People who build small model aircraft, boats and robots need a light actuator that turns a lever to the angle their receiver commands and holds it there. The product is a micro analog RC servo motor, sold online in a small bag with levers and screws. It must fit brackets and receivers that customers already own. Most returns in this trade are for servos that don't fit, bind in damp weather, or burn out or strip behind a jammed linkage. The bag must survive a 1 m drop in the post.

Servos work in dusty room and outdoor air, dry or damp, but not in water. The maker is a plastics moulder. Its ordinary work scatters by 0.1 mm; small, specially controlled features can hold 0.02 mm. Its moulds open straight, without side cores.

| Need | Target or limit |
|---|---|
| Yearly volume | 500,000 |
| Mass | 8.5 g class; at most 9.5 g with lead and plug |
| Bracket | cut-out 23.4 × 11.9 mm; two 2 mm screws, 27.6 mm apart |
| Room | 17 mm below the bracket's face, 15 mm above it to the top of the output |
| Stall torque, for some seconds | 0.147 N·m at 4.8 V (1.5 kg at 10 mm); 0.177 N·m at 6 V |
| Lasting load | 0.05 N·m |
| Speed at 6 V | 600°/s |
| Travel | 90° for pulses of 1 to 2 ms, 180° for 0.5 to 2.5 ms |
| Jammed linkage | no burnt motor after one minute |
| Output | 3.9 mm, 20-tooth micro spline |
| Levers | holes for 0.8 mm link wire, from 7 to 23 mm out |
| Lead | at least 180 mm; three sockets at 2.54 mm for 0.64 mm square pins, supply in the middle |

# The design

**What the torque and speed ask of a tiny motor**

The bracket sets the width, so the motor must be narrow. A brushed motor of 8 × 10 × 12 mm fits. At 6 V it runs at 21,500 rpm and, behind the bridge and lead, stalls at 1.54 mN·m.

Two targets bracket the gear ratio. Four meshes at about 89 % each pass 63 % of the torque. Stall torque therefore needs at least 0.177 / (0.00154 × 0.63), or about 182:1. Speed allows at most 21,500 × 6 / 600 = 215:1. I choose 190:1, as 46:9, 36:8, 23:8 and 23:8. That gives 0.184 N·m at 6 V, 0.147 N·m at 4.8 V and 679°/s before friction.

The output teeth see the worst load. Their base radius is 3.72 mm, so stall puts 177 / 3.72 = 48 N on them. Working back up the train, the other meshes carry 19, 6.5 and 1.6 N.

**Fitting four stages into 23 mm**

A separate shaft for each wheel loses at once. Five shafts at 5.5 mm centres span 22 mm; with the motor, the last wheel and the walls that makes about 33 mm. I fold the train onto three shafts in line: the motor, a fixed pin, and the output axis. The first and third gears spin on the pin. The second idles on the output axis, under the output gear.

Laying the motor along the case also loses. With its shaft it is 14 mm long. Even a case that filled the cut-out would leave 23.4 − 2 − 14 = 7.4 mm for an 8 mm potentiometer beside it, and the first mesh would have to turn a corner. The motor stands upright instead, pinion up, at the end away from the output.

The potentiometer goes directly under the output, so no gear backlash comes between the sensor and the lever. Its hardened 1.2 mm shaft does three jobs: it reports the angle, carries the second gear and guides the output gear from below.

**Teeth that must survive a stall and still weigh nothing**

The gears fill about 0.5 cm³. In steel they would weigh 4 g instead of 0.7 g and take the servo to about 12 g. Even at half the volume it would reach 9.9 g, over the limit. So the gears are plastic, and the faces widen as the load grows: 0.7, 1.45, 1.7 and 4.2 mm.

The second, third and output gears are PA6-GF30. I estimate about 80 MPa on their root sections with a stall load at the tooth tip, against some 110 MPa for the damp material. Half as much again on the root rounds makes 120 MPa, so these teeth must be made stronger before release. The motor pinion and first gear carry little and are acetal. I estimate that a stall puts about 38 MPa on the first gear's root sections and half as much again, 57 MPa, on the surface of its root rounds. That is close to acetal's yield at some 65 MPa.

The pin is a 1 mm hardened dowel. The mesh forces leave about 31 N at its top seat; 31 × 2.9 mm gives 90 N·mm, or roughly 920 MPa taken at a point. Soft steel would bend.

**Keeping damp nylon from binding**

Plain nylon grows by 0.5 to 0.8 % in room air, which would be up to 0.037 mm on the first wheel's 4.68 mm radius. The first two meshes have 0.05 and 0.03 mm of backlash, the last two 0.02 mm. The pinions' flanks run on just below their lowest contact with the wheels, so the wheels' tips stay clear of the root rounds.

Lasting damp outdoors can double that growth, which would take 2 × 5.5 × 0.016 × 0.41 = 0.07 mm from a first mesh of plain nylon, more than its backlash. The motor pinion and first gear are therefore acetal, which swells far less. I allow 0.4 % for it, which takes 2 × 5.5 × 0.004 × 0.41 = 0.018 mm and leaves 0.032 mm. Both are moulded to their working size, as the mesh needs no growth to reach its contact ratio. The last two meshes work at 24.3°, so their glass-filled nylon can grow by 0.02 / (2 × 5.5 × tan 24.3°) = 0.4 % before the backlash is gone. Lasting damp may come near that, and centres moulded 0.02 mm short take another 2 × 0.02 × tan 24.3° = 0.018 mm. These two meshes need more backlash, and the whole train has to be run in damp.

The price is short contact: ratios of 1.19 to 1.23, and down to 1.11 with the bore play taken up. Teeth, journal and shaft seats need the 0.02 mm control. The small bores need 0.01 mm, which is finer than the shop's limit and has to be proved on the first moulds. The core pins therefore start slightly thick and are ground to suit the first shots; after that, shrinkage that varies by some 0.3 % moves a 1.2 mm bore by only 0.004 mm.

**Three mouldings, split where things go in**

The case is ABS with 1 mm walls and half a degree of draft. The middle case has a floor at 12.5 to 13.5 mm. The motor and potentiometer enter from below it, the gears from above. The covers meet it at stepped joints, which should keep out dust but not water.

The top cover carries the tabs and a tower with a plain bearing for the output's 4 mm journal. A lobe beside the tower holds the top of the pin. Two stops inside meet a lug on the output gear at 100° each way; the controller stops at 90°.

The second gear's teeth would strike the two screw posts beside it, so those posts are hollowed to leave 0.15 mm. The hollows open upward and need no side core.

**Making half a million**

All case parts, gears and horns are injection moulded. Gear teeth are formed in wire-eroded inserts. Each gear is fed through three pin gates round its hub, in wells that keep the gate stubs off the neighbouring faces. The motor pinion is too small for that, so it has a thin hub with an edge gate on its rim. The label is die-cut PET film.

Motor, potentiometer, pin, screws and the crimped lead are bought.

**Electronics, and a jammed linkage**

One FR4 board, 10 × 8.9 × 0.8 mm, lies under the potentiometer, soldered to its three pins. The controller compares the pulse with the wiper and drives a four-transistor bridge. After 3 s of stall it runs the motor a fifth of the time: 0.64² A² × 9 Ω / 5 is about 0.7 W.

The motor's two leads loop onto pads under the board. The ribbon lead, about 210 mm long, leaves through a slot under the output, where the case squeezes its 1 mm wires into 0.8 mm.

**Levers for every linkage**

Four PA6 horns share one splined hub: double, single, cross and disc. Their holes are 1 mm and run from 4.8 to 26 mm from the axis. They travel loose in the bag, so a knock in the post has no lever on the gears.

**Order of assembly and service**

1. Press the pinion onto the motor and seat the motor from below with glue.
2. Solder the potentiometer and lead to the board and snap the set in.
3. Solder the motor leads and close the bottom cover, whose ribs now back the potentiometer.
4. Press in the pin and stack gears one, two and three.
5. Push the output gear onto the shaft's flat, at neutral.
6. Fit the top cover, drive four screws from below, test and label.

With the horn and the screws off, the top cover lifts off and the gears can be replaced. The screws cut their own threads in ABS, so this can be done only a few times.

**Check against the brief**

- Volume: mould cavities, cycle times and supply for 500,000 a year are still to be worked out; holding 0.02 mm on the teeth and 0.01 mm in the bores is to be tested.
- Mass: met, 8.63 g against 9.5 g; the 0.87 g between them covers the board's undrawn components and solder.
- Bracket: met. The body is 23.0 × 11.6 mm with its label, for a cut-out of 23.4 × 11.9 mm; the tab holes are 2.2 mm, 27.6 mm apart. Feeding the lead through with the case tilted is to be tried.
- Room: met, 15 of 17 mm below and 12.9 of 15 mm above.
- Stall torque: 0.184 N·m at 6 V by calculation, but 0.147 N·m at 4.8 V has no margin. Both are to be tested, and a shortfall needs a higher ratio.
- Lasting load: not shown yet. I allow a third of the stall at 6 V, which is 0.059 N·m. A third at 4.8 V is only 0.049 N·m, but tooth load and motor current follow the torque, not the supply: 0.05 N·m takes 0.64 × 0.05 / 0.184 = 0.17 A at either voltage, against the 0.64 / 3 = 0.21 A allowed at 6 V. Gear life is to be tested, and so is the motor's temperature at a steady 0.17² × 9 = 0.26 W.
- Speed: 679°/s before friction; to be tested.
- Travel: the mechanism has room for 180°, with 10° free before each stop; the controller's answer to the pulses is to be tested.
- Jam for a minute: the motor is to be tested; the teeth may strip until their roots are strengthened.
- Spline, plug and lead length: met, with 20 teeth on 3.9 mm, three sockets at 2.54 mm, supply in the middle, and 210 mm against 180 mm.
- Levers: met, 1 mm holes for 0.8 mm wire, 6.2 to 26 mm out on the double horn against 7 to 23 mm.
- Drop in the bag: to be tested.
- Damp air: the acetal first mesh keeps 0.032 mm of backlash by calculation. The last two meshes may lose all of theirs and bind, so they need more; the train is still to be tested damp.
- Dust: to be tested, as the steps stop at the corner posts and the output's bearing has 0.06 mm of play.

Some weak spots stay open. The output has about 2° of free play, which the buyer has yet to judge. The gears are meant for stalls of seconds, but not endless ones or a hard knock on a fitted horn. At stall torque a stop would see 51 N / 1.1 mm² = 46 MPa, about the yield of ABS, so the stops need more area. There is no water seal, brake or fuse.

Release waits until the teeth, backlash and stops are changed, moulded gears hold 0.01 mm in their bores and the train runs free in damp air.

design.py (build123d, millimetres) builds the pieces and their assembly, and ends with product, the parts list, where each made piece names the folder of its shop programs. Its other words: bodies: what moves as one, the first standing still; joins: how the copies of a body hold; joints: a tree, each at 0 in the pose drawn; stops: copies that meet at the end of a range; couples: gears, screws, belts and cables; cables: drawn only; order: each copy with the way it comes from, and how far; show: about six seconds of the product at work; beside: lies by the product; yearly: how many are made in a year; spec: the ratings, loads, sizes and flows of such a product; drives: what moves each axis; tools: tool points with their payload. Part 1 of 2:

FILE: design.py
"""Micro analog RC servo, 8.5 g class, with its lead, four horns and three screws."""

import math

from build123d import *


# ---- Case. Heights are from the base; the output is at the +X end.
CASE_L, CASE_W, CASE_R = 23.0, 11.5, 0.8
WALL, DECK_T, ROOM_R = 1.0, 1.25, 0.3
DRAFT = 0.5
LOW_JOINT, HIGH_JOINT = 7.0, 15.0
SEAM = 0.08  # broken edge at both joints
DECK_Z, DECK_EDGE = 20.7, 0.3
TAB_SPAN, TAB_T, TAB_R = 31.6, 2.0, 1.3
MOUNT_PITCH, MOUNT_D = 27.6, 2.2  # micro servo mounting, for 2 mm screws
TOWER_Z, TOWER_R, LOBE_R, LOBE_BLEND = 24.2, 5.65, 3.2, 2.5
TOWER_EDGE, TOWER_FOOT = 0.35, 0.25
COLLAR_D, COLLAR_H = 5.3, 0.5
PIP_D, PIP_H = 1.7, 0.5
PANEL_X, PANEL_L, PANEL_W, PANEL_DEPTH = -7.3, 6.8, 9.8, 0.15
DIMPLE_D, DIMPLE_DEPTH = 2.8, 0.6
BEVEL_X, BEVEL_ANGLE, BASE_EDGE = 7.0, 26.0, 0.25
LIP_T, LIP_H, LIP_PLAY, LIP_END, LIP_SIDE, LIP_GAP = 0.45, 0.5, 0.05, 5.2, 16.4, 2.4  # stepped joints
SEAT_PLAY, RUN_PLAY, LEAD_IN, GUIDE = 0.05, 0.02, 0.1, 0.3  # a side of a seat, on a gear's bore, small and large chamfer
END_PLAY, TOP_PLAY = 0.05, 0.1  # under each idling gear, and over the second, third and output gears
CLEAR = 0.15  # where faces must not meet, so that the case closes on its joints
CRUSH, UNIT_PLAY = 0.02, 0.02  # of a pilot's flats and the ridges under the board; inside the bought units

# ---- Case screws, one in each corner
SCREW_INSET = 1.4
SCREW_X, SCREW_Y = CASE_L / 2 - SCREW_INSET, CASE_W / 2 - SCREW_INSET
MOTOR_SCREWS = [(-SCREW_X, -SCREW_Y), (-SCREW_X, SCREW_Y)]
OUTPUT_SCREWS = [(SCREW_X, -SCREW_Y), (SCREW_X, SCREW_Y)]
CASE_SCREWS = MOTOR_SCREWS + OUTPUT_SCREWS
CASE_HEAD_D, CASE_HEAD_H = 2.3, 0.7
NOTCH_R, MOTOR_NOTCH_Z, OUTPUT_NOTCH_Z = 1.25, 0.8, 2.4
CASE_SCREW_D, CASE_SCREW_PITCH, CASE_THREAD_L, LONG_SCREW_L, SHORT_SCREW_L = 1.2, 0.4, 4.5, 18.0, 16.0
SCREW_CLEAR_D, SCREW_PILOT_D, SCREW_PILOT_Z = 1.3, 0.95, 19.4
POST_R, TOP_POST_R, NOTCH_PAD_R = 1.6, 1.35, 2.1

# ---- Gear train: three shafts in line and four greased spur stages, 190:1 in all
# Teeth, shaft seats and the journal are precision moulded to 0.02, and the small bores to 0.01. The output has 2 degrees of free play.
# At stall the meshes carry 1.6, 6.5, 19 and 48 N. The motor's pinion and the first gear are of acetal, and the other three gears of glass-filled nylon.
# The pin and the potentiometer's shaft are hardened. Stall is a load for seconds; the lasting load is a third of it.
OUTPUT_X, CENTRES = (CASE_L - CASE_W) / 2, 5.5
PIN_X, MOTOR_X = OUTPUT_X - CENTRES, OUTPUT_X - 2 * CENTRES
PRESSURE_ANGLE, FLANK_STEPS = 22.5, 4
# Each mesh: module, teeth, profile shift, and the radii of tip and foot (where the flank runs into the root's round), of the pinion and of its wheel.
# The backlash is 0.02 in the last two meshes, and 0.05 and 0.03 in the first two.
# The first mesh is of acetal, whose growth in lasting damp takes under 0.02 of its backlash. The pinions' flanks run on below the wheels' tips, which so clear the rounds.
# The contact ratios are 1.19 to 1.23 as moulded, and 1.11 or more with the play in the bores taken up.
PINION_0, WHEEL_1 = (0.2, 9, 0.45, 1.18, 0.83), (0.2, 46, -0.75, 4.68, 4.37)
PINION_1, WHEEL_2 = (0.25, 8, 0.6, 1.36, 0.93), (0.25, 36, -0.75, 4.61, 4.21)
PINION_2, WHEEL_3 = (0.35, 8, 0.25, 1.83, 1.29), (0.35, 23, -0.1, 4.33, 3.78)
PINION_3, WHEEL_4 = PINION_2, WHEEL_3
STAGES = [w[1] / p[1] for p, w in ((PINION_0, WHEEL_1), (PINION_1, WHEEL_2), (PINION_2, WHEEL_3), (PINION_3, WHEEL_4))]
FACE_1, FACE_2, FACE_3, FACE_4, WHEEL_GAP = 0.7, 1.45, 1.7, 4.2, 0.2
FLOOR_Z, FLOOR_T = 13.5, 1.0
UNDER_FLOOR_Z = FLOOR_Z - FLOOR_T
GEAR_1_Z = FLOOR_Z + CLEAR
GEAR_2_Z = GEAR_1_Z + FACE_1 + WHEEL_GAP
GEAR_3_Z = GEAR_2_Z + FACE_2 + WHEEL_GAP
OUTPUT_Z = GEAR_3_Z + FACE_3 + WHEEL_GAP
GEAR_3_TOP = OUTPUT_Z + FACE_4 + 2 * END_PLAY
PINION_Z, PINION_HUB_D, PINION_HUB_H, PINION_FACE = 13.2, 2.8, 0.3, 1.4
HUB_PRESS = 0.015  # of the pinion; the motor's knurl carries the torque
GATES, GATE_RING_R, GATE_D, GATE_STUB = 3, 2.1, 0.4, 0.1  # pin gates round each gear's hub
GATE_WELL_D, GATE_WELL_DEPTH = 1.0, 0.2  # their stubs stay inside these wells
TOWER_ROOM_R, LOBE_ROOM_R, FIRST_WELL_R = 4.65, 2.1, WHEEL_1[3] + CLEAR
SECOND_WELL_R, SECOND_WELL_Z = WHEEL_2[3] + CLEAR, GEAR_2_Z - END_PLAY - CLEAR  # room for the second gear's teeth at the posts
DECK_CEILING, TOWER_CEILING = DECK_Z - DECK_T, TOWER_Z - WALL
PIN_D, PIN_L, PIN_Z, PIN_PRESS, PIN_BOSS_D = 1.0, 11.2, 12.7, 0.01, 2.6  # hardened dowel pin, m6
PIN_SOCKET_D, PIN_SOCKET_Z = PIN_D + PIN_PRESS, PIN_Z + PIN_L + TOP_PLAY
REST_R, REST_CUT, LEDGE_T = 2.5, 0.6, 0.3  # C-shaped rim that the second gear rests on, and the ledge on the wall under it

# ---- Output: 3.9 mm, 20-tooth micro servo spline
SPLINE_D, SPLINE_TOP, SPLINE_L, SPLINE_NOSE = 3.9, 27.9, 3.0, 0.4
SPLINE_TEETH, SPLINE_DEPTH = 20, 0.2
JOURNAL_D, JOURNAL_PLAY, SHOULDER_D = 4.0, 0.06, 4.8
HORN_PILOT_D, HORN_PILOT_DEPTH = 1.45, 4.0
OUTPUT_HUB_R, OUTPUT_RIM_R, OUTPUT_CORE_DEPTH, SPOKE_ANGLE = 1.5, 2.7, 2.4, 45
SLIDE_PLAY, GRIP_RIB_D, GRIP_RIB_PITCH, GRIP = 0.01, 0.12, 0.44, 0.01  # it slides onto the potentiometer's shaft with about 12 N, on two ribs
# Pulses of 1 to 2 ms give 45 degrees each way, and 0.5 to 2.5 ms give 90. The controller goes no further, whatever the pulse.
TRAVEL, COMMANDED = 100, 90  # degrees from neutral to each stop, and to the controller's limit
LUG_R, LUG_ANGLE, STOP_ANGLE = 4.4, 30, 35
LUG_H = TOWER_CEILING - OUTPUT_Z - FACE_4 - CLEAR

# ---- Motor, 8 x 10 x 12 over its bearings, its flats toward the side walls
MOTOR_D, MOTOR_FLATS, CAN_L, CAP_L, CAN_T = 10.0, 8.0, 9.2, 1.6, 0.4
MOTOR_NOSE_D, MOTOR_NOSE_L, MOTOR_TAIL_D, MOTOR_TAIL_L = 4.0, 0.6, 3.0, 0.6
MOTOR_SHAFT_D, MOTOR_SHAFT_L = 1.0, 2.6
KNURL_D, KNURL_Z, KNURL_L, KNURL_RIDGES = 1.06, 0.8, 0.7, 8
ARMATURE_D, ARMATURE_L, AIR_GAP, POLE_GAP, COMMUTATOR_L = 6.6, 6.4, 0.2, 0.7, 2.0
MOTOR_TAG_Y, TAG_W, TAG_T = 3.2, 0.8, 0.2
MOTOR_Z, PARTITION_Z, PARTITION_T, PARTITION_W = UNDER_FLOOR_Z, 9.5, 1.2, 4.0
CAP_Z = MOTOR_Z - CAN_L - CAP_L

# ---- Potentiometer, 5 kilohm
POT_W, POT_H, POT_CORNER, POT_BUSH_D = 8.0, 3.8, 1.8, 3.0
POT_SHAFT_D, POT_SHAFT_FLAT, POT_FLAT_Z, POT_SHAFT_TOP = 1.2, 0.2, 19.6, 22.2
WIPER_D, WIPER_T, THRUST_D, THRUST_T, THRUST_Z = 5.4, 1.0, 2.4, 0.3, -2.6
HOOK_W, HOOK_T, HOOK_Y, HOOK_BARB, HOOK_NOSE, HOOK_ROOT = 1.6, 0.45, 3.8, 0.35, 0.8, 0.8
POT_PIN_X, POT_PIN_PITCH, POT_PIN_W, POT_PIN_T, POT_PIN_TAIL = 1.3, 1.6, 0.4, 0.25, 0.6
FOOT_W, FOOT_Y = 1.2, 3.4  # it stands on the board, and the board on two ribs of the bottom cover, right under the feet

# ---- Control board and wires
LEAD_D, LEAD_Z, LEAD_GRIP, WIRE_D = 1.0, 3.3, 0.8, 0.5
BOARD_X0, BOARD_X1, BOARD_W, BOARD_T, BOARD_CORNER = 0.2, 10.2, 8.9, 0.8, 0.5
BOARD_Z, BOARD_NOTCH_R = LEAD_Z + LEAD_D / 2, POST_R + 0.25
POT_HOLES, POT_HOLE_D = [(POT_PIN_X, k * POT_PIN_PITCH) for k in (-1, 0, 1)], 0.7
LEAD_PAD_X, LEAD_PAD_PITCH, MOTOR_PAD_X, MOTOR_PAD_Y, PAD_L = 8.8, 1.1, 1.7, 3.3, 1.7
LOOP_X, LOOP_Y = 3.0, 1.0  # the motor's leads turn back in a loop under the board
RIB_T, RIB_ROOT, RIB_X, RIB_Y = 1.0, 1.15, 1.4, 3.6
RIDGE_W, RIDGE_H = 0.6, 0.1

# ---- Label film; its print is left off
LABEL_L, LABEL_H, LABEL_T, LABEL_R, LABEL_Z = 20.8, 10.1, 0.06, 0.3, 4.8

# ---- Horns: the arm's outer face is z = 0, the hub points to +Z
HUB_D, HUB_H, ARM_T, ARM_EDGE = 5.8, 3.5, 1.6, 0.35
SOCKET_DEPTH, SOCKET_GRIP = 2.3, 0.01  # tight a side on the 20-tooth spline: it pushes on with about 15 N
HORN_HOLE_D, HORN_RECESS_D, HORN_RECESS_DEPTH = 1.9, 3.4, 0.6
LINK_D, LINK_PITCH, LINK_FIRST = 1.0, 2.2, 4.4  # link holes
DOUBLE_REACH, CROSS_REACH, SINGLE_REACH, DISC_D = 26.0, 10.2, 13.6, 18.8
TIP_R, ARM_ROOT_R, CROSS_ROOT_R, CROSS_BLEND, HUB_EDGE = 1.9, 2.95, 2.4, 1.0, 0.25
DISC_LINK_R = 7.4

# ---- Loose screws
PAN_D, PAN_H = 3.0, 1.3
MOUNT_SCREW_D, MOUNT_SCREW_L, MOUNT_SCREW_PITCH, MOUNT_POINT_L = 2.0, 7.0, 0.8, 1.5
HORN_SCREW_D, HORN_SCREW_L, HORN_SCREW_PITCH, HORN_POINT_L = 1.7, 4.0, 0.5, 0.5

# ---- Plug: JR type, three sockets at 2.54 mm for 0.64 mm square pins
PLUG_L, PLUG_W, PLUG_T, PLUG_PITCH = 13.5, 7.6, 2.5, 2.54
PLUG_NOSE_L, PLUG_STEP, PLUG_KEY = 8.6, 0.2, 0.5
CONTACT_W, CONTACT_X, CONTACT_L, SOCKET_W, CRIMP_L = 1.5, 0.8, 10.5, 0.7, 2.5
WINDOW_X, WINDOW_L = 4.1, 1.7

# ---- Where the loose pieces lie: x, y, heading
DOUBLE_AT, CROSS_AT, SINGLE_AT, DISC_AT = (12.6, -12.7, 24.7), (6.5, -29.2, 14.5), (19.9, -35.0, -112.5), (30.0, -22.7, 0.0)
MOUNT_SCREWS_AT, HORN_SCREW_AT = [(31.6, -41.9, 154.5), (32.1, -33.6, -62.0)], (38.2, -36.2, -100.0)
PLUG_AT, PLUG_ALONG, PLUG_ACROSS = (-18.2, 9.3, 23.4), (0.85, 0.21, -0.48), (0.52, -0.21, 0.83)
# Middle wire of the coiled lead, from the case to the plug
LEAD_COIL = [
    (15.0, 0.0, 3.0), (20.0, 0.0, 3.3), (24.5, 0.5, 4.2), (28.0, 1.0, 6.6), (30.2, 2.0, 10.8), (29.6, 3.0, 16.0), (26.2, 4.5, 20.4), (21.0, 6.0, 22.4),
    (15.8, 7.5, 21.2), (12.2, 8.5, 16.5), (11.8, 9.0, 10.0), (15.2, 9.5, 4.6), (21.5, 10.0, 2.4), (27.0, 10.5, 3.1), (30.2, 11.0, 8.0), (28.9, 11.5, 14.3),
    (24.2, 12.0, 18.9), (18.5, 12.5, 20.3), (13.0, 13.0, 17.5), (10.8, 13.5, 11.0), (13.0, 14.0, 4.5), (18.5, 14.5, 1.5), (24.0, 15.0, 2.0), (26.9, 15.5, 6.9),
    (26.0, 16.0, 12.8), (22.5, 16.5, 16.8), (16.5, 17.5, 18.4), (10.0, 19.0, 18.8), (6.0, 19.6, 17.6), (3.9, 20.0, 13.5),
]
# The ribbon's last turn behind the case: point, and the way across it
LEAD_TURN = [((3.9, 21.4, 5.3), (0.9, 1.0, 0.3)), ((7.2, 17.1, 1.8), (0.6, 0.4, 0.7)), ((7.0, 11.6, 4.0), (0.8, 0.0, 0.7)), ((3.0, 12.3, 10.9), (0.7, -0.3, 0.7))]
UP, DOWN = (0, 0, 1), (0, 0, -1)


def level(z):
    return Plane.XY.offset(z)


def polar(r, degrees):
    return r * math.cos(math.radians(degrees)), r * math.sin(math.radians(degrees))


def edges_at(part, z):
    return part.edges().filter_by(lambda e: abs(e.bounding_box().min.Z - z) < 1e-4 and abs(e.bounding_box().max.Z - z) < 1e-4)


def rim_at(part, z):
    """The outer edges of the largest level face at that height."""
    return part.faces().filter_by(Plane.XY).filter_by_position(Axis.Z, z - 1e-4, z + 1e-4).sort_by(SortBy.AREA)[-1].outer_wire().edges()


def mouth_at(part, z, d):
    return edges_at(part, z).filter_by(GeomType.CIRCLE).filter_by(lambda e: abs(e.radius - d / 2) < 0.005)


# ---- Sketches that several pieces share
def case_outline(z, length=CASE_L, corner=CASE_R):
    with BuildSketch(level(z)) as outline:
        RectangleRounded(length, CASE_W, corner)
    return outline.sketch


def room_outline(z, post_r, round_motor=False):
    """The room between the walls and the corner posts; where the motor stands, two of the posts are hollowed to its can."""
    with BuildSketch(level(z)) as room:
        Rectangle(CASE_L - 2 * WALL, CASE_W - 2 * WALL)
        with Locations(*CASE_SCREWS):
            Circle(post_r, mode=Mode.SUBTRACT)
        if round_motor:
            with Locations((MOTOR_X, 0)):
                add(motor_outline(0, -CLEAR))
    return room.sketch


def lip_outline(z, play):
    """The inner half of the four walls, between the posts."""
    with BuildSketch(level(z)) as lip:
        Rectangle(CASE_L - 2 * (WALL - LIP_T - play), LIP_END + 2 * play)
        Rectangle(LIP_SIDE + 2 * play, CASE_W - 2 * (WALL - LIP_T - play))
    return lip.sketch


def tower_outline(z):
    """The tower and its lobe, joined by two hollow blends."""
    far, near = TOWER_R + LOBE_BLEND, LOBE_R + LOBE_BLEND
    along = (near**2 - far**2 + CENTRES**2) / (2 * CENTRES)
    tower, lobe = Vector(OUTPUT_X, 0), Vector(PIN_X, 0)
    blends = [lobe + Vector(along, side * math.sqrt(near**2 - along**2)) for side in (-1, 1)]
    on_tower, on_lobe = [tower + (b - tower) * TOWER_R / far for b in blends], [lobe + (b - lobe) * LOBE_R / near for b in blends]
    with BuildSketch(level(z)) as outline:
        with BuildLine():
            ThreePointArc(on_tower[0], tower + Vector(TOWER_R, 0), on_tower[1])
            RadiusArc(on_tower[1], on_lobe[1], LOBE_BLEND)
            ThreePointArc(on_lobe[1], lobe - Vector(LOBE_R, 0), on_lobe[0])
            RadiusArc(on_lobe[0], on_tower[0], LOBE_BLEND)
        make_face()
    return outline.sketch


def sector(z, inner, outer, middle, angle, x=0.0):
    with BuildSketch(level(z)) as ring:
        with Locations((x, 0)):
            Circle(outer)
            Circle(inner, mode=Mode.SUBTRACT)
            Polygon((0, 0), polar(2 * outer, middle - angle / 2), polar(2 * outer, middle + angle / 2), align=None, mode=Mode.INTERSECT)
    return ring.sketch


def gear_outline(z, gear):
    """Involute teeth with full rounds at their roots, the first one on +X."""
    module, teeth, shift, tip, foot = gear
    alpha, step = math.radians(PRESSURE_ANGLE), 360 / teeth
    base = module * teeth / 2 * math.cos(alpha)
    at_base = (math.pi / 2 + 2 * shift * math.tan(alpha)) / teeth + math.tan(alpha) - alpha
    first, last = (math.acos(min(base / r, 1)) for r in (foot, tip))
    slopes = [first + (last - first) * k / FLANK_STEPS for k in range(FLANK_STEPS + 1)]
    flank = [(base / math.cos(slope), math.degrees(at_base - math.tan(slope) + slope)) for slope in slopes]  # radius, and half the tooth's angle there
    with BuildSketch(level(z)) as outline:
        with BuildLine():
            for middle in (k * step for k in range(teeth)):
                back, front, following = ([polar(r, centre + side * half) for r, half in flank] for centre, side in ((middle, -1), (middle, 1), (middle + step, -1)))
                Spline(*back)
                Line(back[-1], front[-1])
                Spline(*front)
                TangentArc(front[0], following[0], tangent=polar(-1, middle + flank[0][1] - math.degrees(first)))
        make_face()
    return outline.sketch


def gate_places():
    return [polar(GATE_RING_R, 180 + k * 360 / GATES) for k in range(GATES)]


def gate_wells():
    """The wells in a gear's underside, each with the stub of its gate."""
    with BuildPart() as wells:
        with Locations(*gate_places()):
            Cone(GATE_WELL_D / 2, GATE_WELL_D / 2 - GATE_WELL_DEPTH / 2, GATE_WELL_DEPTH, align=(Align.CENTER, Align.CENTER, Align.MIN))
        with Locations(*[(x, y, GATE_WELL_DEPTH) for x, y in gate_places()]):
            Cylinder(GATE_D / 2, GATE_STUB, align=(Align.CENTER, Align.CENTER, Align.MAX), mode=Mode.SUBTRACT)
    return wells.part


def spline_outline(z, play=0.0):
    step, tip, root = 360 / SPLINE_TEETH, SPLINE_D / 2 + play, SPLINE_D / 2 - SPLINE_DEPTH + play
    tooth = [(root, -0.4), (tip, -0.12), (tip, 0.12), (root, 0.4)]
    with BuildSketch(level(z)) as outline:
        Polygon(*[polar(r, (k + part) * step) for k in range(SPLINE_TEETH) for r, part in tooth], align=None)
    return outline.sketch


def flatted(z, d, flat):
    """A round with one flat, on +X."""
    with BuildSketch(level(z)) as outline:
        Circle(d / 2)
        with Locations((d - flat, 0)):
            Rectangle(d, d, mode=Mode.SUBTRACT)
    return outline.sketch


def pilot_outline(z, x, d):
    """A wide bore with four flats, which crush a little and centre a boss of that diameter."""
    with BuildSketch(level(z)) as outline:
        with Locations((x, 0)):
            Circle(d / 2 + SEAT_PLAY)
            Rectangle(d - 2 * CRUSH, d - 2 * CRUSH, mode=Mode.INTERSECT)
    return outline.sketch


def motor_outline(z, inset=0.0):
    with BuildSketch(level(z)) as outline:
        Circle(MOTOR_D / 2 - inset)
        Rectangle(2 * MOTOR_D, MOTOR_FLATS - 2 * inset, mode=Mode.INTERSECT)
    return outline.sketch


# ---- Case
def make_top_cover():
    tower_root = DECK_Z - 2 * DECK_EDGE
    bearing_d, thrust_z = JOURNAL_D + JOURNAL_PLAY, GEAR_3_TOP + TOP_PLAY
    with BuildPart() as tower:
        extrude(tower_outline(tower_root), TOWER_Z - tower_root, UP, taper=DRAFT)
        fillet(rim_at(tower, TOWER_Z), TOWER_EDGE)
    with BuildPart() as foot:  # blend from the deck to the tower, as far as the deck is flat
        add(tower.part)
        with BuildSketch(level(tower_root)):
            Rectangle(2 * CASE_L, 2 * CASE_W)
        extrude(amount=DECK_Z - tower_root)
        fillet(edges_at(foot, DECK_Z).filter_by(lambda e: e.geom_type != GeomType.LINE), TOWER_FOOT)
        with BuildSketch(level(tower_root)):
            RectangleRounded(CASE_L - 2.5 * DECK_EDGE, CASE_W - 2.5 * DECK_EDGE, CASE_R)
        extrude(amount=DECK_Z + 2 * TOWER_FOOT - tower_root, mode=Mode.INTERSECT)
    with BuildPart() as tabs:
        extrude(case_outline(HIGH_JOINT, TAB_SPAN, TAB_R), TAB_T, taper=DRAFT)
        fillet(rim_at(tabs, HIGH_JOINT + TAB_T), DECK_EDGE)
    with BuildPart() as room:  # for the wheels, the output gear and the last pinion
        extrude(room_outline(HIGH_JOINT, TOP_POST_R), DECK_CEILING - HIGH_JOINT, taper=DRAFT)
        fillet(rim_at(room, DECK_CEILING), ROOM_R)
        with BuildSketch(level(DECK_CEILING - WALL)):
            with Locations((OUTPUT_X, 0)):
                Circle(TOWER_ROOM_R)
            with Locations((PIN_X, 0)):
                Circle(LOBE_ROOM_R)
        extrude(amount=TOWER_CEILING - DECK_CEILING + WALL, taper=DRAFT)
        fillet(rim_at(room, TOWER_CEILING), ROOM_R)
    with BuildPart() as cover:
        extrude(case_outline(HIGH_JOINT), DECK_Z - HIGH_JOINT, taper=DRAFT)
        fillet(rim_at(cover, DECK_Z), DECK_EDGE)
        add([tabs.part, tower.part])
        add(foot.part)
        # Collar round the output, and the pip over the pin's socket
        with BuildSketch(level(TOWER_Z)):
            with Locations((OUTPUT_X, 0)):
                Circle(COLLAR_D / 2)
        extrude(amount=COLLAR_H, taper=20)
        with BuildSketch(level(TOWER_Z)):
            with Locations((PIN_X, 0)):
                Circle(PIP_D / 2)
        extrude(amount=PIP_H, taper=5)
        fillet(edges_at(cover, TOWER_Z + PIP_H).filter_by(lambda e: e.radius < PIP_D), DECK_EDGE)
        add(room.part, mode=Mode.SUBTRACT)
        extrude(lip_outline(HIGH_JOINT, LIP_PLAY), LIP_H + CLEAR, mode=Mode.SUBTRACT)
        # Thrust boss over the third gear, and two stops for the output gear's lug
        with BuildSketch(level(TOWER_CEILING)):
            with Locations((PIN_X, 0)):
                Circle(PIN_BOSS_D / 2)
        extrude(amount=thrust_z - TOWER_CEILING, taper=10)
        for side in (-1, 1):
            middle = side * (TRAVEL + (LUG_ANGLE + STOP_ANGLE) / 2)
            extrude(sector(TOWER_CEILING, SHOULDER_D / 2 + CLEAR, TOWER_ROOM_R + LEAD_IN, middle, STOP_ANGLE, OUTPUT_X), -LUG_H)
        # Sunk panel and dimple over the motor, backed by a boss
        with BuildSketch(level(DECK_CEILING)):
            with Locations((PANEL_X, 0)):
                Circle(DIMPLE_D / 2 + WALL)
        extrude(amount=-DIMPLE_DEPTH, taper=20)
        with BuildSketch(level(DECK_Z)):
            with Locations((PANEL_X, 0)):
                RectangleRounded(PANEL_L, PANEL_W, CASE_R / 2)
        extrude(amount=-PANEL_DEPTH, taper=10, mode=Mode.SUBTRACT)
        with BuildSketch(level(DECK_Z - PANEL_DEPTH)):
            with Locations((PANEL_X, 0)):
                Circle(DIMPLE_D / 2)
        extrude(amount=-DIMPLE_DEPTH, taper=10, mode=Mode.SUBTRACT)
        # Output bearing and mounting holes
        with BuildSketch(level(HIGH_JOINT)):
            with Locations((OUTPUT_X, 0)):
                Circle(bearing_d / 2)
            with GridLocations(MOUNT_PITCH, 0, 2, 1):
                Circle(MOUNT_D / 2)
        extrude(amount=SPLINE_TOP - HIGH_JOINT, mode=Mode.SUBTRACT)
        # Pin socket and screw pilots
        with BuildSketch(level(HIGH_JOINT)):
            with Locations((PIN_X, 0)):
                Circle(PIN_SOCKET_D / 2)
        extrude(amount=PIN_SOCKET_Z - HIGH_JOINT, mode=Mode.SUBTRACT)
        with BuildSketch(level(HIGH_JOINT)):
            with Locations(*CASE_SCREWS):
                Circle(SCREW_PILOT_D / 2)
        extrude(amount=SCREW_PILOT_Z - HIGH_JOINT, mode=Mode.SUBTRACT)
        chamfer(mouth_at(cover, HIGH_JOINT, SCREW_PILOT_D) + mouth_at(cover, thrust_z, PIN_SOCKET_D), 1.5 * LEAD_IN)
        chamfer(mouth_at(cover, TOWER_CEILING, bearing_d), 1.5 * LEAD_IN)
    return cover.part


def make_middle_case():
    lip_z, board_top, height = LOW_JOINT - LIP_H, BOARD_Z + BOARD_T + CLEAR, HIGH_JOINT - LOW_JOINT
    thrust_z = GEAR_1_Z - END_PLAY
    with BuildPart() as rooms:  # the gear well above the floor, and the room below it
        extrude(room_outline(FLOOR_Z, POST_R), HIGH_JOINT + LIP_H - FLOOR_Z)
        extrude(room_outline(lip_z, POST_R, round_motor=True), UNDER_FLOOR_Z - lip_z, taper=DRAFT)
        fillet(rim_at(rooms, FLOOR_Z) + rim_at(rooms, UNDER_FLOOR_Z).filter_by(lambda e: e.length > CASE_W), ROOM_R)
    with BuildPart() as case:
        extrude(case_outline(LOW_JOINT), height, taper=DRAFT)
        chamfer(rim_at(case, HIGH_JOINT), SEAM)
        # Lips for both covers, with a lead-in
        extrude(lip_outline(HIGH_JOINT, 0), LIP_H, taper=5)
        extrude(lip_outline(LOW_JOINT, 0), -LIP_H, taper=5)
        add(rooms.part, mode=Mode.SUBTRACT)
        with BuildSketch(level(FLOOR_Z)):  # the side walls stand back from the first gear
            with Locations((PIN_X, 0)):
                Circle(FIRST_WELL_R)
        extrude(amount=HIGH_JOINT + LIP_H - FLOOR_Z, mode=Mode.SUBTRACT)
        with BuildSketch(level(HIGH_JOINT)):  # and their lips are left out there
            with Locations((PIN_X, 0)):
                Rectangle(LIP_GAP, CASE_W)
        extrude(amount=LIP_H, mode=Mode.SUBTRACT)
        with BuildSketch(level(SECOND_WELL_Z)):  # the two posts beside the second gear are hollowed to clear its teeth
            with Locations(*OUTPUT_SCREWS):
                Circle(POST_R + CLEAR)
            with Locations((OUTPUT_X, 0)):
                Circle(SECOND_WELL_R, mode=Mode.INTERSECT)
        extrude(amount=HIGH_JOINT - SECOND_WELL_Z, taper=-DRAFT, mode=Mode.SUBTRACT)
        with BuildSketch(level(FLOOR_Z)):  # a ledge under the second gear stiffens the end wall
            with Locations((CASE_L / 2 - WALL, 0)):
                Rectangle(2 * LEDGE_T, 2 * SCREW_Y - POST_R)
        extrude(amount=GEAR_2_Z - 2 * WHEEL_GAP - FLOOR_Z, taper=DRAFT)
        # The motor bears on the floor, between two posts and a partition; four ribs hold its flats
        with BuildSketch(level(UNDER_FLOOR_Z)):
            with Locations((MOTOR_X + MOTOR_D / 2 + SEAT_PLAY, 0)):
                Rectangle(PARTITION_T, PARTITION_W, align=(Align.MIN, Align.CENTER))
        extrude(amount=PARTITION_Z - UNDER_FLOOR_Z, taper=DRAFT)
        with BuildSketch(level(UNDER_FLOOR_Z)):
            with Locations((MOTOR_X, 0)):
                with GridLocations(MOTOR_D / 3, MOTOR_FLATS + 2 * SEAT_PLAY + WALL, 2, 2):
                    Rectangle(RIB_T, WALL)
        extrude(amount=LOW_JOINT - UNDER_FLOOR_Z, taper=DRAFT)
        # Two side ribs and an end rib guide the potentiometer in
        with BuildSketch(level(UNDER_FLOOR_Z)):
            with Locations((RIB_X, 0)):
                with GridLocations(0, 2 * RIB_Y + 1.5 * WALL, 1, 2):
                    Rectangle(RIB_ROOT, 1.5 * WALL)
        extrude(amount=lip_z - UNDER_FLOOR_Z, taper=DRAFT)
        with BuildSketch(level(UNDER_FLOOR_Z)):
            with Locations((OUTPUT_X + POT_W / 2 + SEAT_PLAY, 0)):
                Rectangle(WALL, RIB_ROOT, align=(Align.MIN, Align.CENTER))
        extrude(amount=board_top - UNDER_FLOOR_Z, taper=DRAFT)
        # Tongue that closes the lead's slot and squeezes the lead by a fifth
        with BuildSketch(level(LOW_JOINT)):
            with Locations(((CASE_L - WALL - LIP_PLAY) / 2, 0)):
                Rectangle(WALL - 2 * LIP_PLAY, 3 * LEAD_D)
        extrude(amount=LEAD_Z + LEAD_GRIP / 2 - LOW_JOINT, taper=DRAFT)
        # Thrust face round the pin, and the rest for the second gear
        with BuildSketch(level(FLOOR_Z)):
            with Locations((PIN_X, 0)):
                Circle(PIN_BOSS_D / 2)
        extrude(amount=thrust_z - FLOOR_Z)
        with BuildSketch(level(FLOOR_Z)):
            with Locations((OUTPUT_X, 0)):
                Circle(REST_R)
            with Locations((OUTPUT_X - REST_CUT, 0)):
                Rectangle(REST_R, 2 * REST_R, align=(Align.MAX, Align.CENTER), mode=Mode.SUBTRACT)
        extrude(amount=GEAR_2_Z - END_PLAY - FLOOR_Z, taper=1)
        # Pilots for the motor and the potentiometer, and windows for its hooks
        for x, d, face in ((MOTOR_X, MOTOR_NOSE_D, MOTOR_Z), (OUTPUT_X, POT_BUSH_D, UNDER_FLOOR_Z)):
            extrude(pilot_outline(face, x, d), GEAR_2_Z - face, mode=Mode.SUBTRACT)
            with BuildSketch(level(face)):
                with Locations((x, 0)):
                    Circle(d / 2 + 2 * LEAD_IN)
            extrude(amount=3 * LEAD_IN, taper=45, mode=Mode.SUBTRACT)
        with BuildSketch(level(UNDER_FLOOR_Z - ROOM_R)):
            with Locations((OUTPUT_X, 0)):
                with GridLocations(0, 2 * HOOK_Y + HOOK_T + HOOK_BARB, 1, 2):
                    Rectangle(HOOK_W + 2 * SEAT_PLAY, HOOK_T + HOOK_BARB + 2 * SEAT_PLAY)
        extrude(amount=FLOOR_T + 2 * ROOM_R, mode=Mode.SUBTRACT)
        # Screw holes, and the pin's seat
        with BuildSketch(level(LOW_JOINT + height / 2)):
            with Locations(*CASE_SCREWS):
                Circle(SCREW_CLEAR_D / 2)
        extrude(amount=height / 2, both=True, taper=-DRAFT, mode=Mode.SUBTRACT)
        with BuildSketch(level(PIN_Z)):
            with Locations((PIN_X, 0)):
                Circle((PIN_D - PIN_PRESS) / 2)
        extrude(amount=GEAR_1_Z - PIN_Z, mode=Mode.SUBTRACT)
        chamfer(mouth_at(case, thrust_z, PIN_D - PIN_PRESS), LEAD_IN)
    return case.part


def bevel_wedge(lift):
    """All that lies under the base and its bevel, when both are lifted by that much."""
    slope = math.tan(math.radians(BEVEL_ANGLE))
    knee = BEVEL_X - lift * math.tan(math.radians(BEVEL_ANGLE / 2))
    with BuildSketch(Plane.XZ) as wedge:
        Polygon((-CASE_L, -WALL), (CASE_L, -WALL), (CASE_L, lift + slope * (CASE_L - knee)), (knee, lift), (-CASE_L, lift), align=None)
        fillet(wedge.vertices().sort_by_distance((knee, lift, 0))[0], 2 * WALL - lift)
    return wedge.sketch


def slot_mouth(inset=0.0):
    """The flare that leads the lead and the tongue into the slot."""
    half = (3 * LEAD_D + CLEAR) / 2 - inset
    with BuildSketch(Plane.YZ.offset((CASE_L - WALL) / 2)) as mouth:
        Polygon((-half + GUIDE, LOW_JOINT - 4 * GUIDE), (half - GUIDE, LOW_JOINT - 4 * GUIDE), (half + GUIDE, LOW_JOINT), (-half - GUIDE, LOW_JOINT), align=None)
    return mouth.sketch


def make_bottom_cover():
    rib_top, rib_y = BOARD_Z - RIDGE_H, FOOT_Y - FOOT_W / 2
    with BuildPart() as room:
        extrude(room_outline(LOW_JOINT, POST_R, round_motor=True), WALL / 2 - LOW_JOINT, taper=DRAFT)
        extrude(bevel_wedge(WALL), CASE_W, both=True, mode=Mode.SUBTRACT)
        fillet(room.edges().filter_by(lambda e: e.bounding_box().max.Z < LOW_JOINT / 2 and e.bounding_box().size.X > WALL and abs(e.center().Y) > CASE_W / 2 - 1.2 * WALL), ROOM_R)
        # Pads over the screw heads
        for screws, top in ((MOTOR_SCREWS, CAP_Z - CLEAR), (OUTPUT_SCREWS, BOARD_Z - CLEAR)):
            with BuildSketch(level(top)):
                with Locations(*screws):
                    Circle(NOTCH_PAD_R)
            extrude(amount=-top, taper=-1, mode=Mode.SUBTRACT)
        # Two ribs back the board and the potentiometer; their ridges crush as the case closes
        with BuildSketch(level(rib_top)):
            with Locations((OUTPUT_X, 0)):
                with GridLocations(0, 2 * rib_y + 3 * WALL, 1, 2):
                    Rectangle(FOOT_W, 3 * WALL)
        extrude(amount=-rib_top, taper=-DRAFT, mode=Mode.SUBTRACT)
        with BuildSketch(level(rib_top)):
            with Locations((OUTPUT_X, 0)):
                with GridLocations(0, rib_y + BOARD_W / 2 + LEAD_IN, 1, 2):
                    Rectangle(RIDGE_W, BOARD_W / 2 - rib_y - LEAD_IN)
        extrude(amount=RIDGE_H + CRUSH, taper=30, mode=Mode.SUBTRACT)
        # Ring under the motor's end cap
        with BuildSketch():
            with Locations((MOTOR_X, 0)):
                Circle(MOTOR_TAIL_D / 2 + CLEAR + WALL)
                Circle(MOTOR_TAIL_D / 2 + CLEAR, mode=Mode.SUBTRACT)
        extrude(amount=CAP_Z - CLEAR, mode=Mode.SUBTRACT)
    with BuildPart() as cover:
        extrude(case_outline(LOW_JOINT), -LOW_JOINT - WALL / 2, taper=DRAFT)
        extrude(bevel_wedge(0), CASE_W, both=True, mode=Mode.SUBTRACT)
        fillet(cover.edges().filter_by(lambda e: e.bounding_box().max.Z < LOW_JOINT / 2 and abs(e.center().Y) + abs(e.center().X) / 2 > CASE_W / 2 - 0.2), BASE_EDGE)
        chamfer(rim_at(cover, LOW_JOINT), SEAM)
        # Corner notches for the screw heads
        for screws, top in ((MOTOR_SCREWS, MOTOR_NOTCH_Z), (OUTPUT_SCREWS, OUTPUT_NOTCH_Z)):
            with BuildSketch(level(top)):
                with Locations(*[(x + math.copysign(NOTCH_R, x), y + math.copysign(NOTCH_R, y)) for x, y in screws]):
                    RectangleRounded(4 * NOTCH_R, 4 * NOTCH_R, NOTCH_R)
            extrude(amount=-top - WALL / 2, taper=-1, mode=Mode.SUBTRACT)
        add(room.part, mode=Mode.SUBTRACT)
        extrude(lip_outline(LOW_JOINT, LIP_PLAY), -LIP_H - CLEAR, mode=Mode.SUBTRACT)
        with BuildPart(mode=Mode.SUBTRACT):  # lead-in on the posts that pass the board's notches
            with BuildSketch(level(LOW_JOINT)):
                with Locations((SCREW_X, 0)):
                    Rectangle(4 * POST_R, CASE_W)
                Rectangle(CASE_L - 2 * WALL, CASE_W - 2 * WALL, mode=Mode.INTERSECT)
            extrude(amount=-2 * GUIDE)
            with Locations(*[(x, y, LOW_JOINT) for x, y in OUTPUT_SCREWS]):
                Cone(POST_R + GUIDE, POST_R - GUIDE, 2 * GUIDE, align=(Align.CENTER, Align.CENTER, Align.MAX), mode=Mode.SUBTRACT)
        # Slot for the lead, and the screw holes
        with BuildSketch(level(LOW_JOINT)):
            with Locations(((CASE_L - WALL) / 2, 0)):
                Rectangle(2 * WALL, 3 * LEAD_D + CLEAR)
        extrude(amount=LEAD_Z - LEAD_GRIP / 2 - LOW_JOINT, taper=DRAFT, mode=Mode.SUBTRACT)
        extrude(slot_mouth(), WALL, both=True, mode=Mode.SUBTRACT)
        with BuildSketch():
            with Locations(*CASE_SCREWS):
                Circle(SCREW_CLEAR_D / 2)
        extrude(amount=LOW_JOINT, mode=Mode.SUBTRACT)
    return cover.part


def make_label():
    with BuildPart() as label:
        with BuildSketch():
            RectangleRounded(LABEL_L, LABEL_H, LABEL_R)
        extrude(amount=LABEL_T)
    return label.part


# ---- Gears
def make_motor_pinion():
    bore = MOTOR_SHAFT_D - HUB_PRESS
    with BuildPart() as pinion:
        Cylinder(PINION_HUB_D / 2, PINION_HUB_H, align=(Align.CENTER, Align.CENTER, Align.MIN))
        extrude(gear_outline(PINION_HUB_H, PINION_0), PINION_FACE)
        Hole(bore / 2)
        chamfer(mouth_at(pinion, 0, bore), LEAD_IN)
    return pinion.part


def compound_gear(wheel, face, pinion, height, shaft):
    with BuildPart() as gear:
        extrude(gear_outline(0, wheel), face)
        extrude(gear_outline(face, pinion), height - face)
        Hole((shaft + RUN_PLAY) / 2)
        chamfer(mouth_at(gear, 0, shaft + RUN_PLAY), LEAD_IN)
        add(gate_wells(), mode=Mode.SUBTRACT)
    return gear.part


def make_gear_1():
    return compound_gear(WHEEL_1, FACE_1, PINION_1, GEAR_3_Z - GEAR_1_Z - END_PLAY, PIN_D)


def make_gear_2():
    return compound_gear(WHEEL_2, FACE_2, PINION_2, OUTPUT_Z - GEAR_2_Z - TOP_PLAY, POT_SHAFT_D)


def make_gear_3():
    return compound_gear(WHEEL_3, FACE_3, PINION_3, GEAR_3_TOP - GEAR_3_Z, PIN_D)


def make_output_gear():
    shoulder, top = TOWER_CEILING - TOP_PLAY - OUTPUT_Z, SPLINE_TOP - OUTPUT_Z
    seat_d, seat_top, step_z = POT_SHAFT_D + SLIDE_PLAY, POT_SHAFT_TOP - OUTPUT_Z, POT_FLAT_Z - OUTPUT_Z + CLEAR
    with BuildPart() as gear:
        extrude(gear_outline(0, WHEEL_4), FACE_4)
        extrude(spline_outline(top - SPLINE_L), SPLINE_L)
        with BuildSketch(Plane.XZ):  # shoulder under the tower's ceiling, and the journal
            Polygon((0, FACE_4), (SHOULDER_D / 2, FACE_4), (SHOULDER_D / 2, shoulder), (JOURNAL_D / 2, shoulder), (JOURNAL_D / 2, top - SPLINE_L), (0, top - SPLINE_L), align=None)
        revolve(axis=Axis.Z)
        extrude(sector(0, JOURNAL_D / 2, LUG_R, 0, LUG_ANGLE), FACE_4 + LUG_H)  # stop lug, over teeth that never come into mesh
        with BuildSketch(Plane.XZ):  # lead-in for the horn
            Polygon((SPLINE_D / 2 - SPLINE_NOSE, top), (JOURNAL_D / 2, top - 1.4 * SPLINE_NOSE), (JOURNAL_D / 2, top), align=None)
        revolve(axis=Axis.Z, mode=Mode.SUBTRACT)
        for k in range(GATES):  # pockets core the wheel out, between the spokes that carry the gates
            with BuildSketch(Plane.XZ.rotated((0, 0, 180 + k * 360 / GATES + SPOKE_ANGLE / 2))) as pocket:
                Polygon((OUTPUT_HUB_R, 0), (OUTPUT_RIM_R, 0), (OUTPUT_RIM_R - LEAD_IN, OUTPUT_CORE_DEPTH), (OUTPUT_HUB_R + LEAD_IN, OUTPUT_CORE_DEPTH), align=None)
                fillet(pocket.vertices().group_by(Axis.Y)[-1], ROOM_R)
            revolve(axis=Axis.Z, revolution_arc=360 / GATES - SPOKE_ANGLE, mode=Mode.SUBTRACT)
        add(gate_wells(), mode=Mode.SUBTRACT)
        # The seat's floor stands on the shaft's tip. Two ribs on its flat take up the play; it is round where the shaft is bent most
        with BuildSketch():
            add(flatted(0, seat_d, POT_SHAFT_FLAT - CRUSH))
            with Locations((POT_SHAFT_D / 2 - POT_SHAFT_FLAT - GRIP + GRIP_RIB_D / 2, 0)):
                with GridLocations(0, GRIP_RIB_PITCH, 1, 2):
                    Circle(GRIP_RIB_D / 2, mode=Mode.SUBTRACT)
        extrude(amount=seat_top, mode=Mode.SUBTRACT)
        with BuildSketch():
            Circle(seat_d / 2)
        extrude(amount=step_z, mode=Mode.SUBTRACT)
        with BuildSketch():
            Circle(POT_SHAFT_D / 2 + LEAD_IN)
        extrude(amount=3 * LEAD_IN, taper=45, mode=Mode.SUBTRACT)
        with Locations((0, 0, top)):
            CounterSinkHole(HORN_PILOT_D / 2, HORN_SCREW_D / 2, HORN_PILOT_DEPTH, 90)
    return gear.part


def make_gear_pin():
    with BuildPart() as pin:
        Cylinder(PIN_D / 2, PIN_L, align=(Align.CENTER, Align.CENTER, Align.MIN))
        chamfer(pin.edges().filter_by(GeomType.CIRCLE), LEAD_IN)
    return pin.part


# ---- Motor and potentiometer, bought; z = 0 is the face that bears under the gear floor
def make_motor_can():
    with BuildPart() as can:
        extrude(motor_outline(0), -CAN_L)
        fillet(rim_at(can, 0), CAN_T)
        Cylinder(MOTOR_NOSE_D / 2, MOTOR_NOSE_L, align=(Align.CENTER, Align.CENTER, Align.MIN))
        with Locations((0, 0, -CAN_T)):  # the bore between the magnets
            Cylinder(ARMATURE_D / 2 + AIR_GAP, CAN_L, align=(Align.CENTER, Align.CENTER, Align.MAX), mode=Mode.SUBTRACT)
        Hole((MOTOR_SHAFT_D + UNIT_PLAY) / 2)
    return can.part


def make_motor_cap():
    with BuildPart() as cap:
        extrude(motor_outline(-CAN_L, END_PLAY), -CAP_L)
        with BuildSketch(level(-CAN_L - CAP_L)):
            Circle(MOTOR_TAIL_D / 2)
        extrude(amount=-MOTOR_TAIL_L)
        with BuildSketch(level(-CAN_L - CAP_L)):  # solder tags
            with GridLocations(0, 2 * MOTOR_TAG_Y, 1, 2):
                Rectangle(TAG_W, TAG_T)
        extrude(amount=-MOTOR_TAIL_L)
        with Locations((0, 0, -CAN_L)):
            Hole((MOTOR_SHAFT_D + UNIT_PLAY) / 2, CAP_L + END_PLAY)
    return cap.part


def make_motor_rotor():
    with BuildPart() as rotor:
        with BuildSketch(level(-CAN_L - CAP_L)):
            Circle(MOTOR_SHAFT_D / 2)
        extrude(amount=CAN_L + CAP_L + MOTOR_SHAFT_L)
        chamfer(rim_at(rotor, MOTOR_SHAFT_L), LEAD_IN)
        with BuildSketch(level(KNURL_Z)):  # straight knurl under the pinion
            with PolarLocations(KNURL_D / 2 - LEAD_IN, KNURL_RIDGES):
                RegularPolygon(LEAD_IN, 4)
        extrude(amount=KNURL_L)
        with BuildSketch(level(-CAN_L + END_PLAY)):  # commutator and thrust collar
            Circle(MOTOR_SHAFT_D)
        extrude(amount=CAN_L - CAN_T - 2 * END_PLAY)
        with BuildSketch(level(COMMUTATOR_L - CAN_L)):  # three wound poles
            Circle(ARMATURE_D / 2)
            with PolarLocations(ARMATURE_D / 2, 3):
                Rectangle(ARMATURE_D / 2, POLE_GAP, mode=Mode.SUBTRACT)
        extrude(amount=ARMATURE_L)
    return rotor.part


def make_potentiometer():
    catch, stand = FLOOR_T + TOP_PLAY, UNDER_FLOOR_Z - BOARD_Z - BOARD_T
    pin_x, pin_end = POT_PIN_X - OUTPUT_X, -stand - BOARD_T - POT_PIN_TAIL
    with BuildPart() as pot:
        with BuildSketch() as plan:
            Rectangle(POT_W, POT_W)
            chamfer(plan.vertices(), POT_CORNER)
        extrude(amount=-POT_H)
        chamfer(rim_at(pot, 0), GUIDE)
        with BuildSketch():  # reliefs behind the hooks
            with GridLocations(0, POT_W, 1, 2):
                Rectangle(HOOK_W + 2 * HOOK_BARB, 2 * (POT_W / 2 - HOOK_Y + HOOK_T))
        extrude(amount=HOOK_ROOT - POT_H, mode=Mode.SUBTRACT)
        with BuildSketch(Plane.YZ) as hook:  # two hooks that snap through the gear floor
            Polygon((HOOK_Y, -POT_H), (HOOK_Y + HOOK_T, -POT_H), (HOOK_Y + HOOK_T, catch + HOOK_NOSE), (HOOK_Y + LEAD_IN, catch + HOOK_NOSE),
                    (HOOK_Y - HOOK_BARB, catch + LEAD_IN), (HOOK_Y - HOOK_BARB, catch), (HOOK_Y, catch), align=None)
            mirror(hook.sketch_local, about=Plane.YZ)
        extrude(amount=HOOK_W / 2, both=True)
        Cylinder(POT_BUSH_D / 2, FLOOR_T, align=(Align.CENTER, Align.CENTER, Align.MIN))
        with BuildSketch(level(-POT_H)):  # feet
            with GridLocations(0, 2 * FOOT_Y, 1, 2):
                Rectangle(FOOT_W, FOOT_W)
        extrude(amount=POT_H - stand)
        for _, y in POT_HOLES:  # pins: track, wiper, track
            with BuildSketch(Plane.XZ.offset(-y)):
                left, right, knee = pin_x - POT_PIN_T / 2, pin_x + POT_PIN_T / 2, POT_PIN_T - POT_H
                Polygon((left, pin_end), (right, pin_end), (right, -POT_H), (-POT_W / 2, -POT_H), (-POT_W / 2, knee), (left, knee), align=None)
            extrude(amount=POT_PIN_W / 2, both=True)
        with BuildSketch(level(THRUST_Z)):  # room for the wiper's carrier, whose collar runs on its floor
            Circle(WIPER_D / 2 + AIR_GAP)
        extrude(amount=THRUST_T + WIPER_T + CLEAR, mode=Mode.SUBTRACT)
        Hole((POT_SHAFT_D + UNIT_PLAY) / 2)
    return pot.part


def make_potentiometer_shaft():
    flat_z = POT_FLAT_Z - UNDER_FLOOR_Z
    with BuildPart() as shaft:
        with BuildSketch(level(-POT_H)):
            Circle(POT_SHAFT_D / 2)
        extrude(amount=POT_H + flat_z)
        extrude(flatted(flat_z, POT_SHAFT_D, POT_SHAFT_FLAT), POT_SHAFT_TOP - POT_FLAT_Z)
        chamfer(rim_at(shaft, POT_SHAFT_TOP - UNDER_FLOOR_Z), LEAD_IN)
        for d, height, z in ((THRUST_D, THRUST_T, THRUST_Z), (WIPER_D, WIPER_T, THRUST_Z + THRUST_T)):  # thrust collar and wiper's carrier
            with BuildSketch(level(z)):
                Circle(d / 2)
            extrude(amount=height)
    return shaft.part


def make_control_board():
    with BuildPart() as board:
        with BuildSketch():
            with Locations(((BOARD_X0 + BOARD_X1) / 2, 0)):
                RectangleRounded(BOARD_X1 - BOARD_X0, BOARD_W, BOARD_CORNER)
            with Locations(*OUTPUT_SCREWS):
                Circle(BOARD_NOTCH_R, mode=Mode.SUBTRACT)
            with Locations(*POT_HOLES):
                Circle(POT_HOLE_D / 2, mode=Mode.SUBTRACT)
        extrude(amount=BOARD_T)
    return board.part

# ---- Horns
def arms_outline(count, reach, root_r):
    """Tapered arms with round tips, the first along +X."""
    lean = math.degrees(math.acos((root_r - TIP_R) / reach))
    root, tip = polar(root_r, lean), polar(TIP_R, lean)
    with BuildSketch() as arm:
        with BuildLine():
            Line(root, (reach + tip[0], tip[1]))
            ThreePointArc((reach + tip[0], tip[1]), (reach + TIP_R, 0), (reach + tip[0], -tip[1]))
            Line((reach + tip[0], -tip[1]), (root[0], -root[1]))
            ThreePointArc((root[0], -root[1]), (-root_r, 0), root)
        make_face()
    with BuildSketch(level(ARM_T / 2)) as arms:
        with PolarLocations(0, count):
            add(arm.sketch)
        if count > 2:
            fillet(arms.vertices().filter_by(lambda v: math.hypot(v.X, v.Y) < HUB_D), CROSS_BLEND)
    return arms.sketch


def link_holes(count, reach):
    steps = int((reach - LINK_FIRST) / LINK_PITCH) + 1
    return [polar(reach - k * LINK_PITCH, 360 / count * n) for n in range(count) for k in range(steps)]


def horn(outline, links, blend=False):
    with BuildPart() as part:
        extrude(outline, ARM_T / 2, both=True)
        fillet(rim_at(part, 0) + rim_at(part, ARM_T), ARM_EDGE)
        with BuildSketch(level(ARM_T / 2)):
            Circle(HUB_D / 2)
        extrude(amount=HUB_H - ARM_T / 2, taper=1)
        fillet(rim_at(part, HUB_H), HUB_EDGE)
        if blend:
            fillet(edges_at(part, ARM_T).sort_by(SortBy.LENGTH)[0], ARM_EDGE)
        extrude(spline_outline(HUB_H, -SOCKET_GRIP), -SOCKET_DEPTH, mode=Mode.SUBTRACT)
        with BuildSketch(level(HUB_H)):  # lead-in
            Circle(SPLINE_D / 2 + LEAD_IN)
        extrude(amount=-SPLINE_NOSE, taper=45, mode=Mode.SUBTRACT)
        with BuildSketch():
            Circle(HORN_RECESS_D / 2)
        extrude(amount=HORN_RECESS_DEPTH, taper=3, mode=Mode.SUBTRACT)
        Hole(HORN_HOLE_D / 2)
        with Locations(*links):
            Hole(LINK_D / 2)
    return part.part


def make_double_horn():
    return horn(arms_outline(2, DOUBLE_REACH, ARM_ROOT_R), link_holes(2, DOUBLE_REACH))


def make_cross_horn():
    return horn(arms_outline(4, CROSS_REACH, CROSS_ROOT_R), link_holes(4, CROSS_REACH))


def make_single_horn():
    return horn(arms_outline(1, SINGLE_REACH, ARM_ROOT_R), link_holes(1, SINGLE_REACH))


def make_disc_horn():
    with BuildSketch(level(ARM_T / 2)) as disc:
        Circle(DISC_D / 2)
    return horn(disc.sketch, link_holes(4, DISC_LINK_R), blend=True)


# ---- Screws, bought; z = 0 is the face under the head
def screw(d, length, head_d, head_h, tip_d, point_l):
    with BuildPart() as part:
        with BuildSketch(Plane.XZ) as section:
            Polygon((0, -length), (tip_d / 2, -length), (d / 2, point_l - length), (d / 2, 0), (head_d / 2, 0), (head_d / 2, head_h), (0, head_h), align=None)
            fillet(section.vertices().group_by(Axis.Y)[-1].sort_by(Axis.X)[-1], 0.55 * head_h)
        revolve(axis=Axis.Z)
        for turn in (0, 90):  # cross recess
            with BuildSketch(Plane.XZ.rotated((0, 0, turn))):
                Polygon((-0.3 * head_d, head_h), (-0.08 * head_d, 0.2 * head_h), (0.08 * head_d, 0.2 * head_h), (0.3 * head_d, head_h), align=None)
            extrude(amount=0.07 * head_d, both=True, mode=Mode.SUBTRACT)
    return part.part


def make_long_case_screw():
    return screw(CASE_SCREW_D, LONG_SCREW_L, CASE_HEAD_D, CASE_HEAD_H, CASE_SCREW_D - CASE_SCREW_PITCH, CASE_SCREW_PITCH)


def make_short_case_screw():
    return screw(CASE_SCREW_D, SHORT_SCREW_L, CASE_HEAD_D, CASE_HEAD_H, CASE_SCREW_D - CASE_SCREW_PITCH, CASE_SCREW_PITCH)


def coarse_screw(d, length, pitch, tip_d, point_l):
    """A tapping screw whose coarse thread shows."""
    depth, start = 0.33 * pitch, -length - pitch / 2
    with BuildPart() as groove:
        with BuildLine():
            Helix(pitch, pitch, d / 2, center=(0, 0, start))
        with BuildSketch(Plane.XZ):
            Polygon((d / 2 - depth, start - 0.15 * pitch), (d / 2 + 0.05, start - 0.45 * pitch), (d / 2 + 0.05, start + 0.45 * pitch), (d / 2 - depth, start + 0.15 * pitch), align=None)
        sweep(is_frenet=True)
    with BuildPart() as part:
        add(screw(d, length, PAN_D, PAN_H, tip_d, point_l))
        for k in range(int(length / pitch)):
            with Locations((0, 0, k * pitch)):
                add(groove.part, mode=Mode.SUBTRACT)
    return part.part


def make_mounting_screw():
    return coarse_screw(MOUNT_SCREW_D, MOUNT_SCREW_L, MOUNT_SCREW_PITCH, MOUNT_SCREW_D / 4, MOUNT_POINT_L)


def make_horn_screw():
    return coarse_screw(HORN_SCREW_D, HORN_SCREW_L, HORN_SCREW_PITCH, HORN_SCREW_D - HORN_POINT_L, HORN_POINT_L)


# ---- Plug, bought crimped onto the lead: the mating face is x = 0, the latch windows face +Z
def make_plug_housing():
    with BuildPart() as plug:
        with BuildSketch(Plane.YZ) as nose:
            Rectangle(PLUG_W, PLUG_T)
            chamfer(nose.vertices().group_by(Axis.Y)[0], PLUG_KEY)
        extrude(amount=PLUG_NOSE_L)
        with BuildSketch(Plane.YZ.offset(PLUG_NOSE_L)):
            RectangleRounded(PLUG_W + 2 * PLUG_STEP, PLUG_T, PLUG_STEP)
        extrude(amount=PLUG_L - PLUG_NOSE_L)
        with BuildSketch(Plane.YZ.offset(CONTACT_X)):
            with GridLocations(PLUG_PITCH, 0, 3, 1):
                Rectangle(CONTACT_W + UNIT_PLAY, CONTACT_W + UNIT_PLAY)
        extrude(amount=PLUG_L, mode=Mode.SUBTRACT)
        with BuildSketch(Plane.YZ):
            with GridLocations(PLUG_PITCH, 0, 3, 1):
                Rectangle(2 * SOCKET_W, 2 * SOCKET_W)
        extrude(amount=CONTACT_X, taper=18, mode=Mode.SUBTRACT)
        with BuildSketch():
            with Locations((WINDOW_X, 0)):
                with GridLocations(0, PLUG_PITCH, 1, 3):
                    Rectangle(WINDOW_L, CONTACT_W + UNIT_PLAY)
        extrude(amount=PLUG_T, mode=Mode.SUBTRACT)
    return plug.part


def make_plug_contact():
    front, back = WINDOW_X - WINDOW_L / 2 + END_PLAY, WINDOW_X + WINDOW_L / 2 - END_PLAY
    with BuildPart() as contact:
        with BuildSketch(Plane.YZ.offset(CONTACT_X)):
            Rectangle(CONTACT_W, CONTACT_W)
        extrude(amount=CONTACT_L)
        with BuildSketch(Plane.XZ):  # lance that latches in the window
            Polygon((front, CONTACT_W / 2), (back, CONTACT_W / 2), (back, PLUG_T / 2 - LEAD_IN), align=None)
        extrude(amount=CONTACT_W / 2 - LEAD_IN, both=True)
        with BuildSketch(Plane.YZ.offset(CONTACT_X)):
            Rectangle(SOCKET_W, SOCKET_W)
        extrude(amount=CONTACT_L - 2 * CRIMP_L, mode=Mode.SUBTRACT)
        with BuildSketch(Plane.YZ.offset(CONTACT_X + CONTACT_L)):  # crimp barrel
            Circle((LEAD_D + UNIT_PLAY) / 2)
        extrude(amount=-CRIMP_L, mode=Mode.SUBTRACT)
    return contact.part


# ---- Places
def mating(driven, turn, way, pinion):
    """The turn of a pinion that meshes with a wheel which stands at that turn; way points from the wheel to the pinion."""
    return (way + 180 + 180 / pinion[1] + (way - turn) * driven[1] / pinion[1]) % (360 / pinion[1])


TURN_3 = mating(WHEEL_4, 0, 180, PINION_3)
TURN_2 = mating(WHEEL_3, TURN_3, 0, PINION_2)
TURN_1 = mating(WHEEL_2, TURN_2, 180, PINION_1)
TURN_0 = mating(WHEEL_1, TURN_1, 180, PINION_0)


def lying(at, z, flip=0.0, pitch=0.0):
    return Pos(at[0], at[1], z) * Rot(0, 0, at[2]) * Rot(0, pitch, 0) * Rot(flip, 0, 0)


def lying_screw(at, d, bearing_l):
    """On the rim of its head and the last full thread."""
    slope = math.atan((PAN_D - d) / 2 / bearing_l)
    return lying(at, PAN_D / 2 * math.cos(slope), 0, math.degrees(slope) - 90)


SINGLE_TILT = math.atan((HUB_H - ARM_T) / (SINGLE_REACH + TIP_R - HUB_D / 2))
SINGLE_Z = HUB_H * math.cos(SINGLE_TILT) + (HUB_D / 2 - HUB_EDGE) * math.sin(SINGLE_TILT)
PLUG = Plane(origin=PLUG_AT, x_dir=PLUG_ALONG, z_dir=Vector(PLUG_ALONG).cross(Vector(PLUG_ACROSS)))


def lead_wire(k):
    """One wire of the ribbon, from its pad to its contact: -1 brown, 0 red, 1 orange."""
    ahead, across = Vector(1, 0, 0), Vector(0, 1, 0)
    inside = [(Vector(LEAD_PAD_X, k * LEAD_PAD_PITCH, LEAD_Z), ahead), *[(Vector(x, k * LEAD_D, LEAD_Z), ahead) for x in (CASE_L / 2 - WALL, CASE_L / 2)]]
    rear = [PLUG.from_local_coords(p) for p in ((PLUG_L + 6, k * LEAD_D, 0), (PLUG_L, k * PLUG_PITCH, 0), (CONTACT_X + CONTACT_L - 1, k * PLUG_PITCH, 0))]
    coil = [Vector(p) + across * k * LEAD_D for p in LEAD_COIL] + [Vector(p) + Vector(way).normalized() * k * LEAD_D for p, way in LEAD_TURN]
    run = [inside[-1][0], *coil, rear[0]]
    ways = [((c - b).normalized() + (b - a).normalized()).normalized() for a, b, c in zip(run, run[1:], run[2:])]
    return [["case", list(p), list(way)] for p, way in (*inside, *zip(coil, ways), *((p, -PLUG.x_dir) for p in rear))]
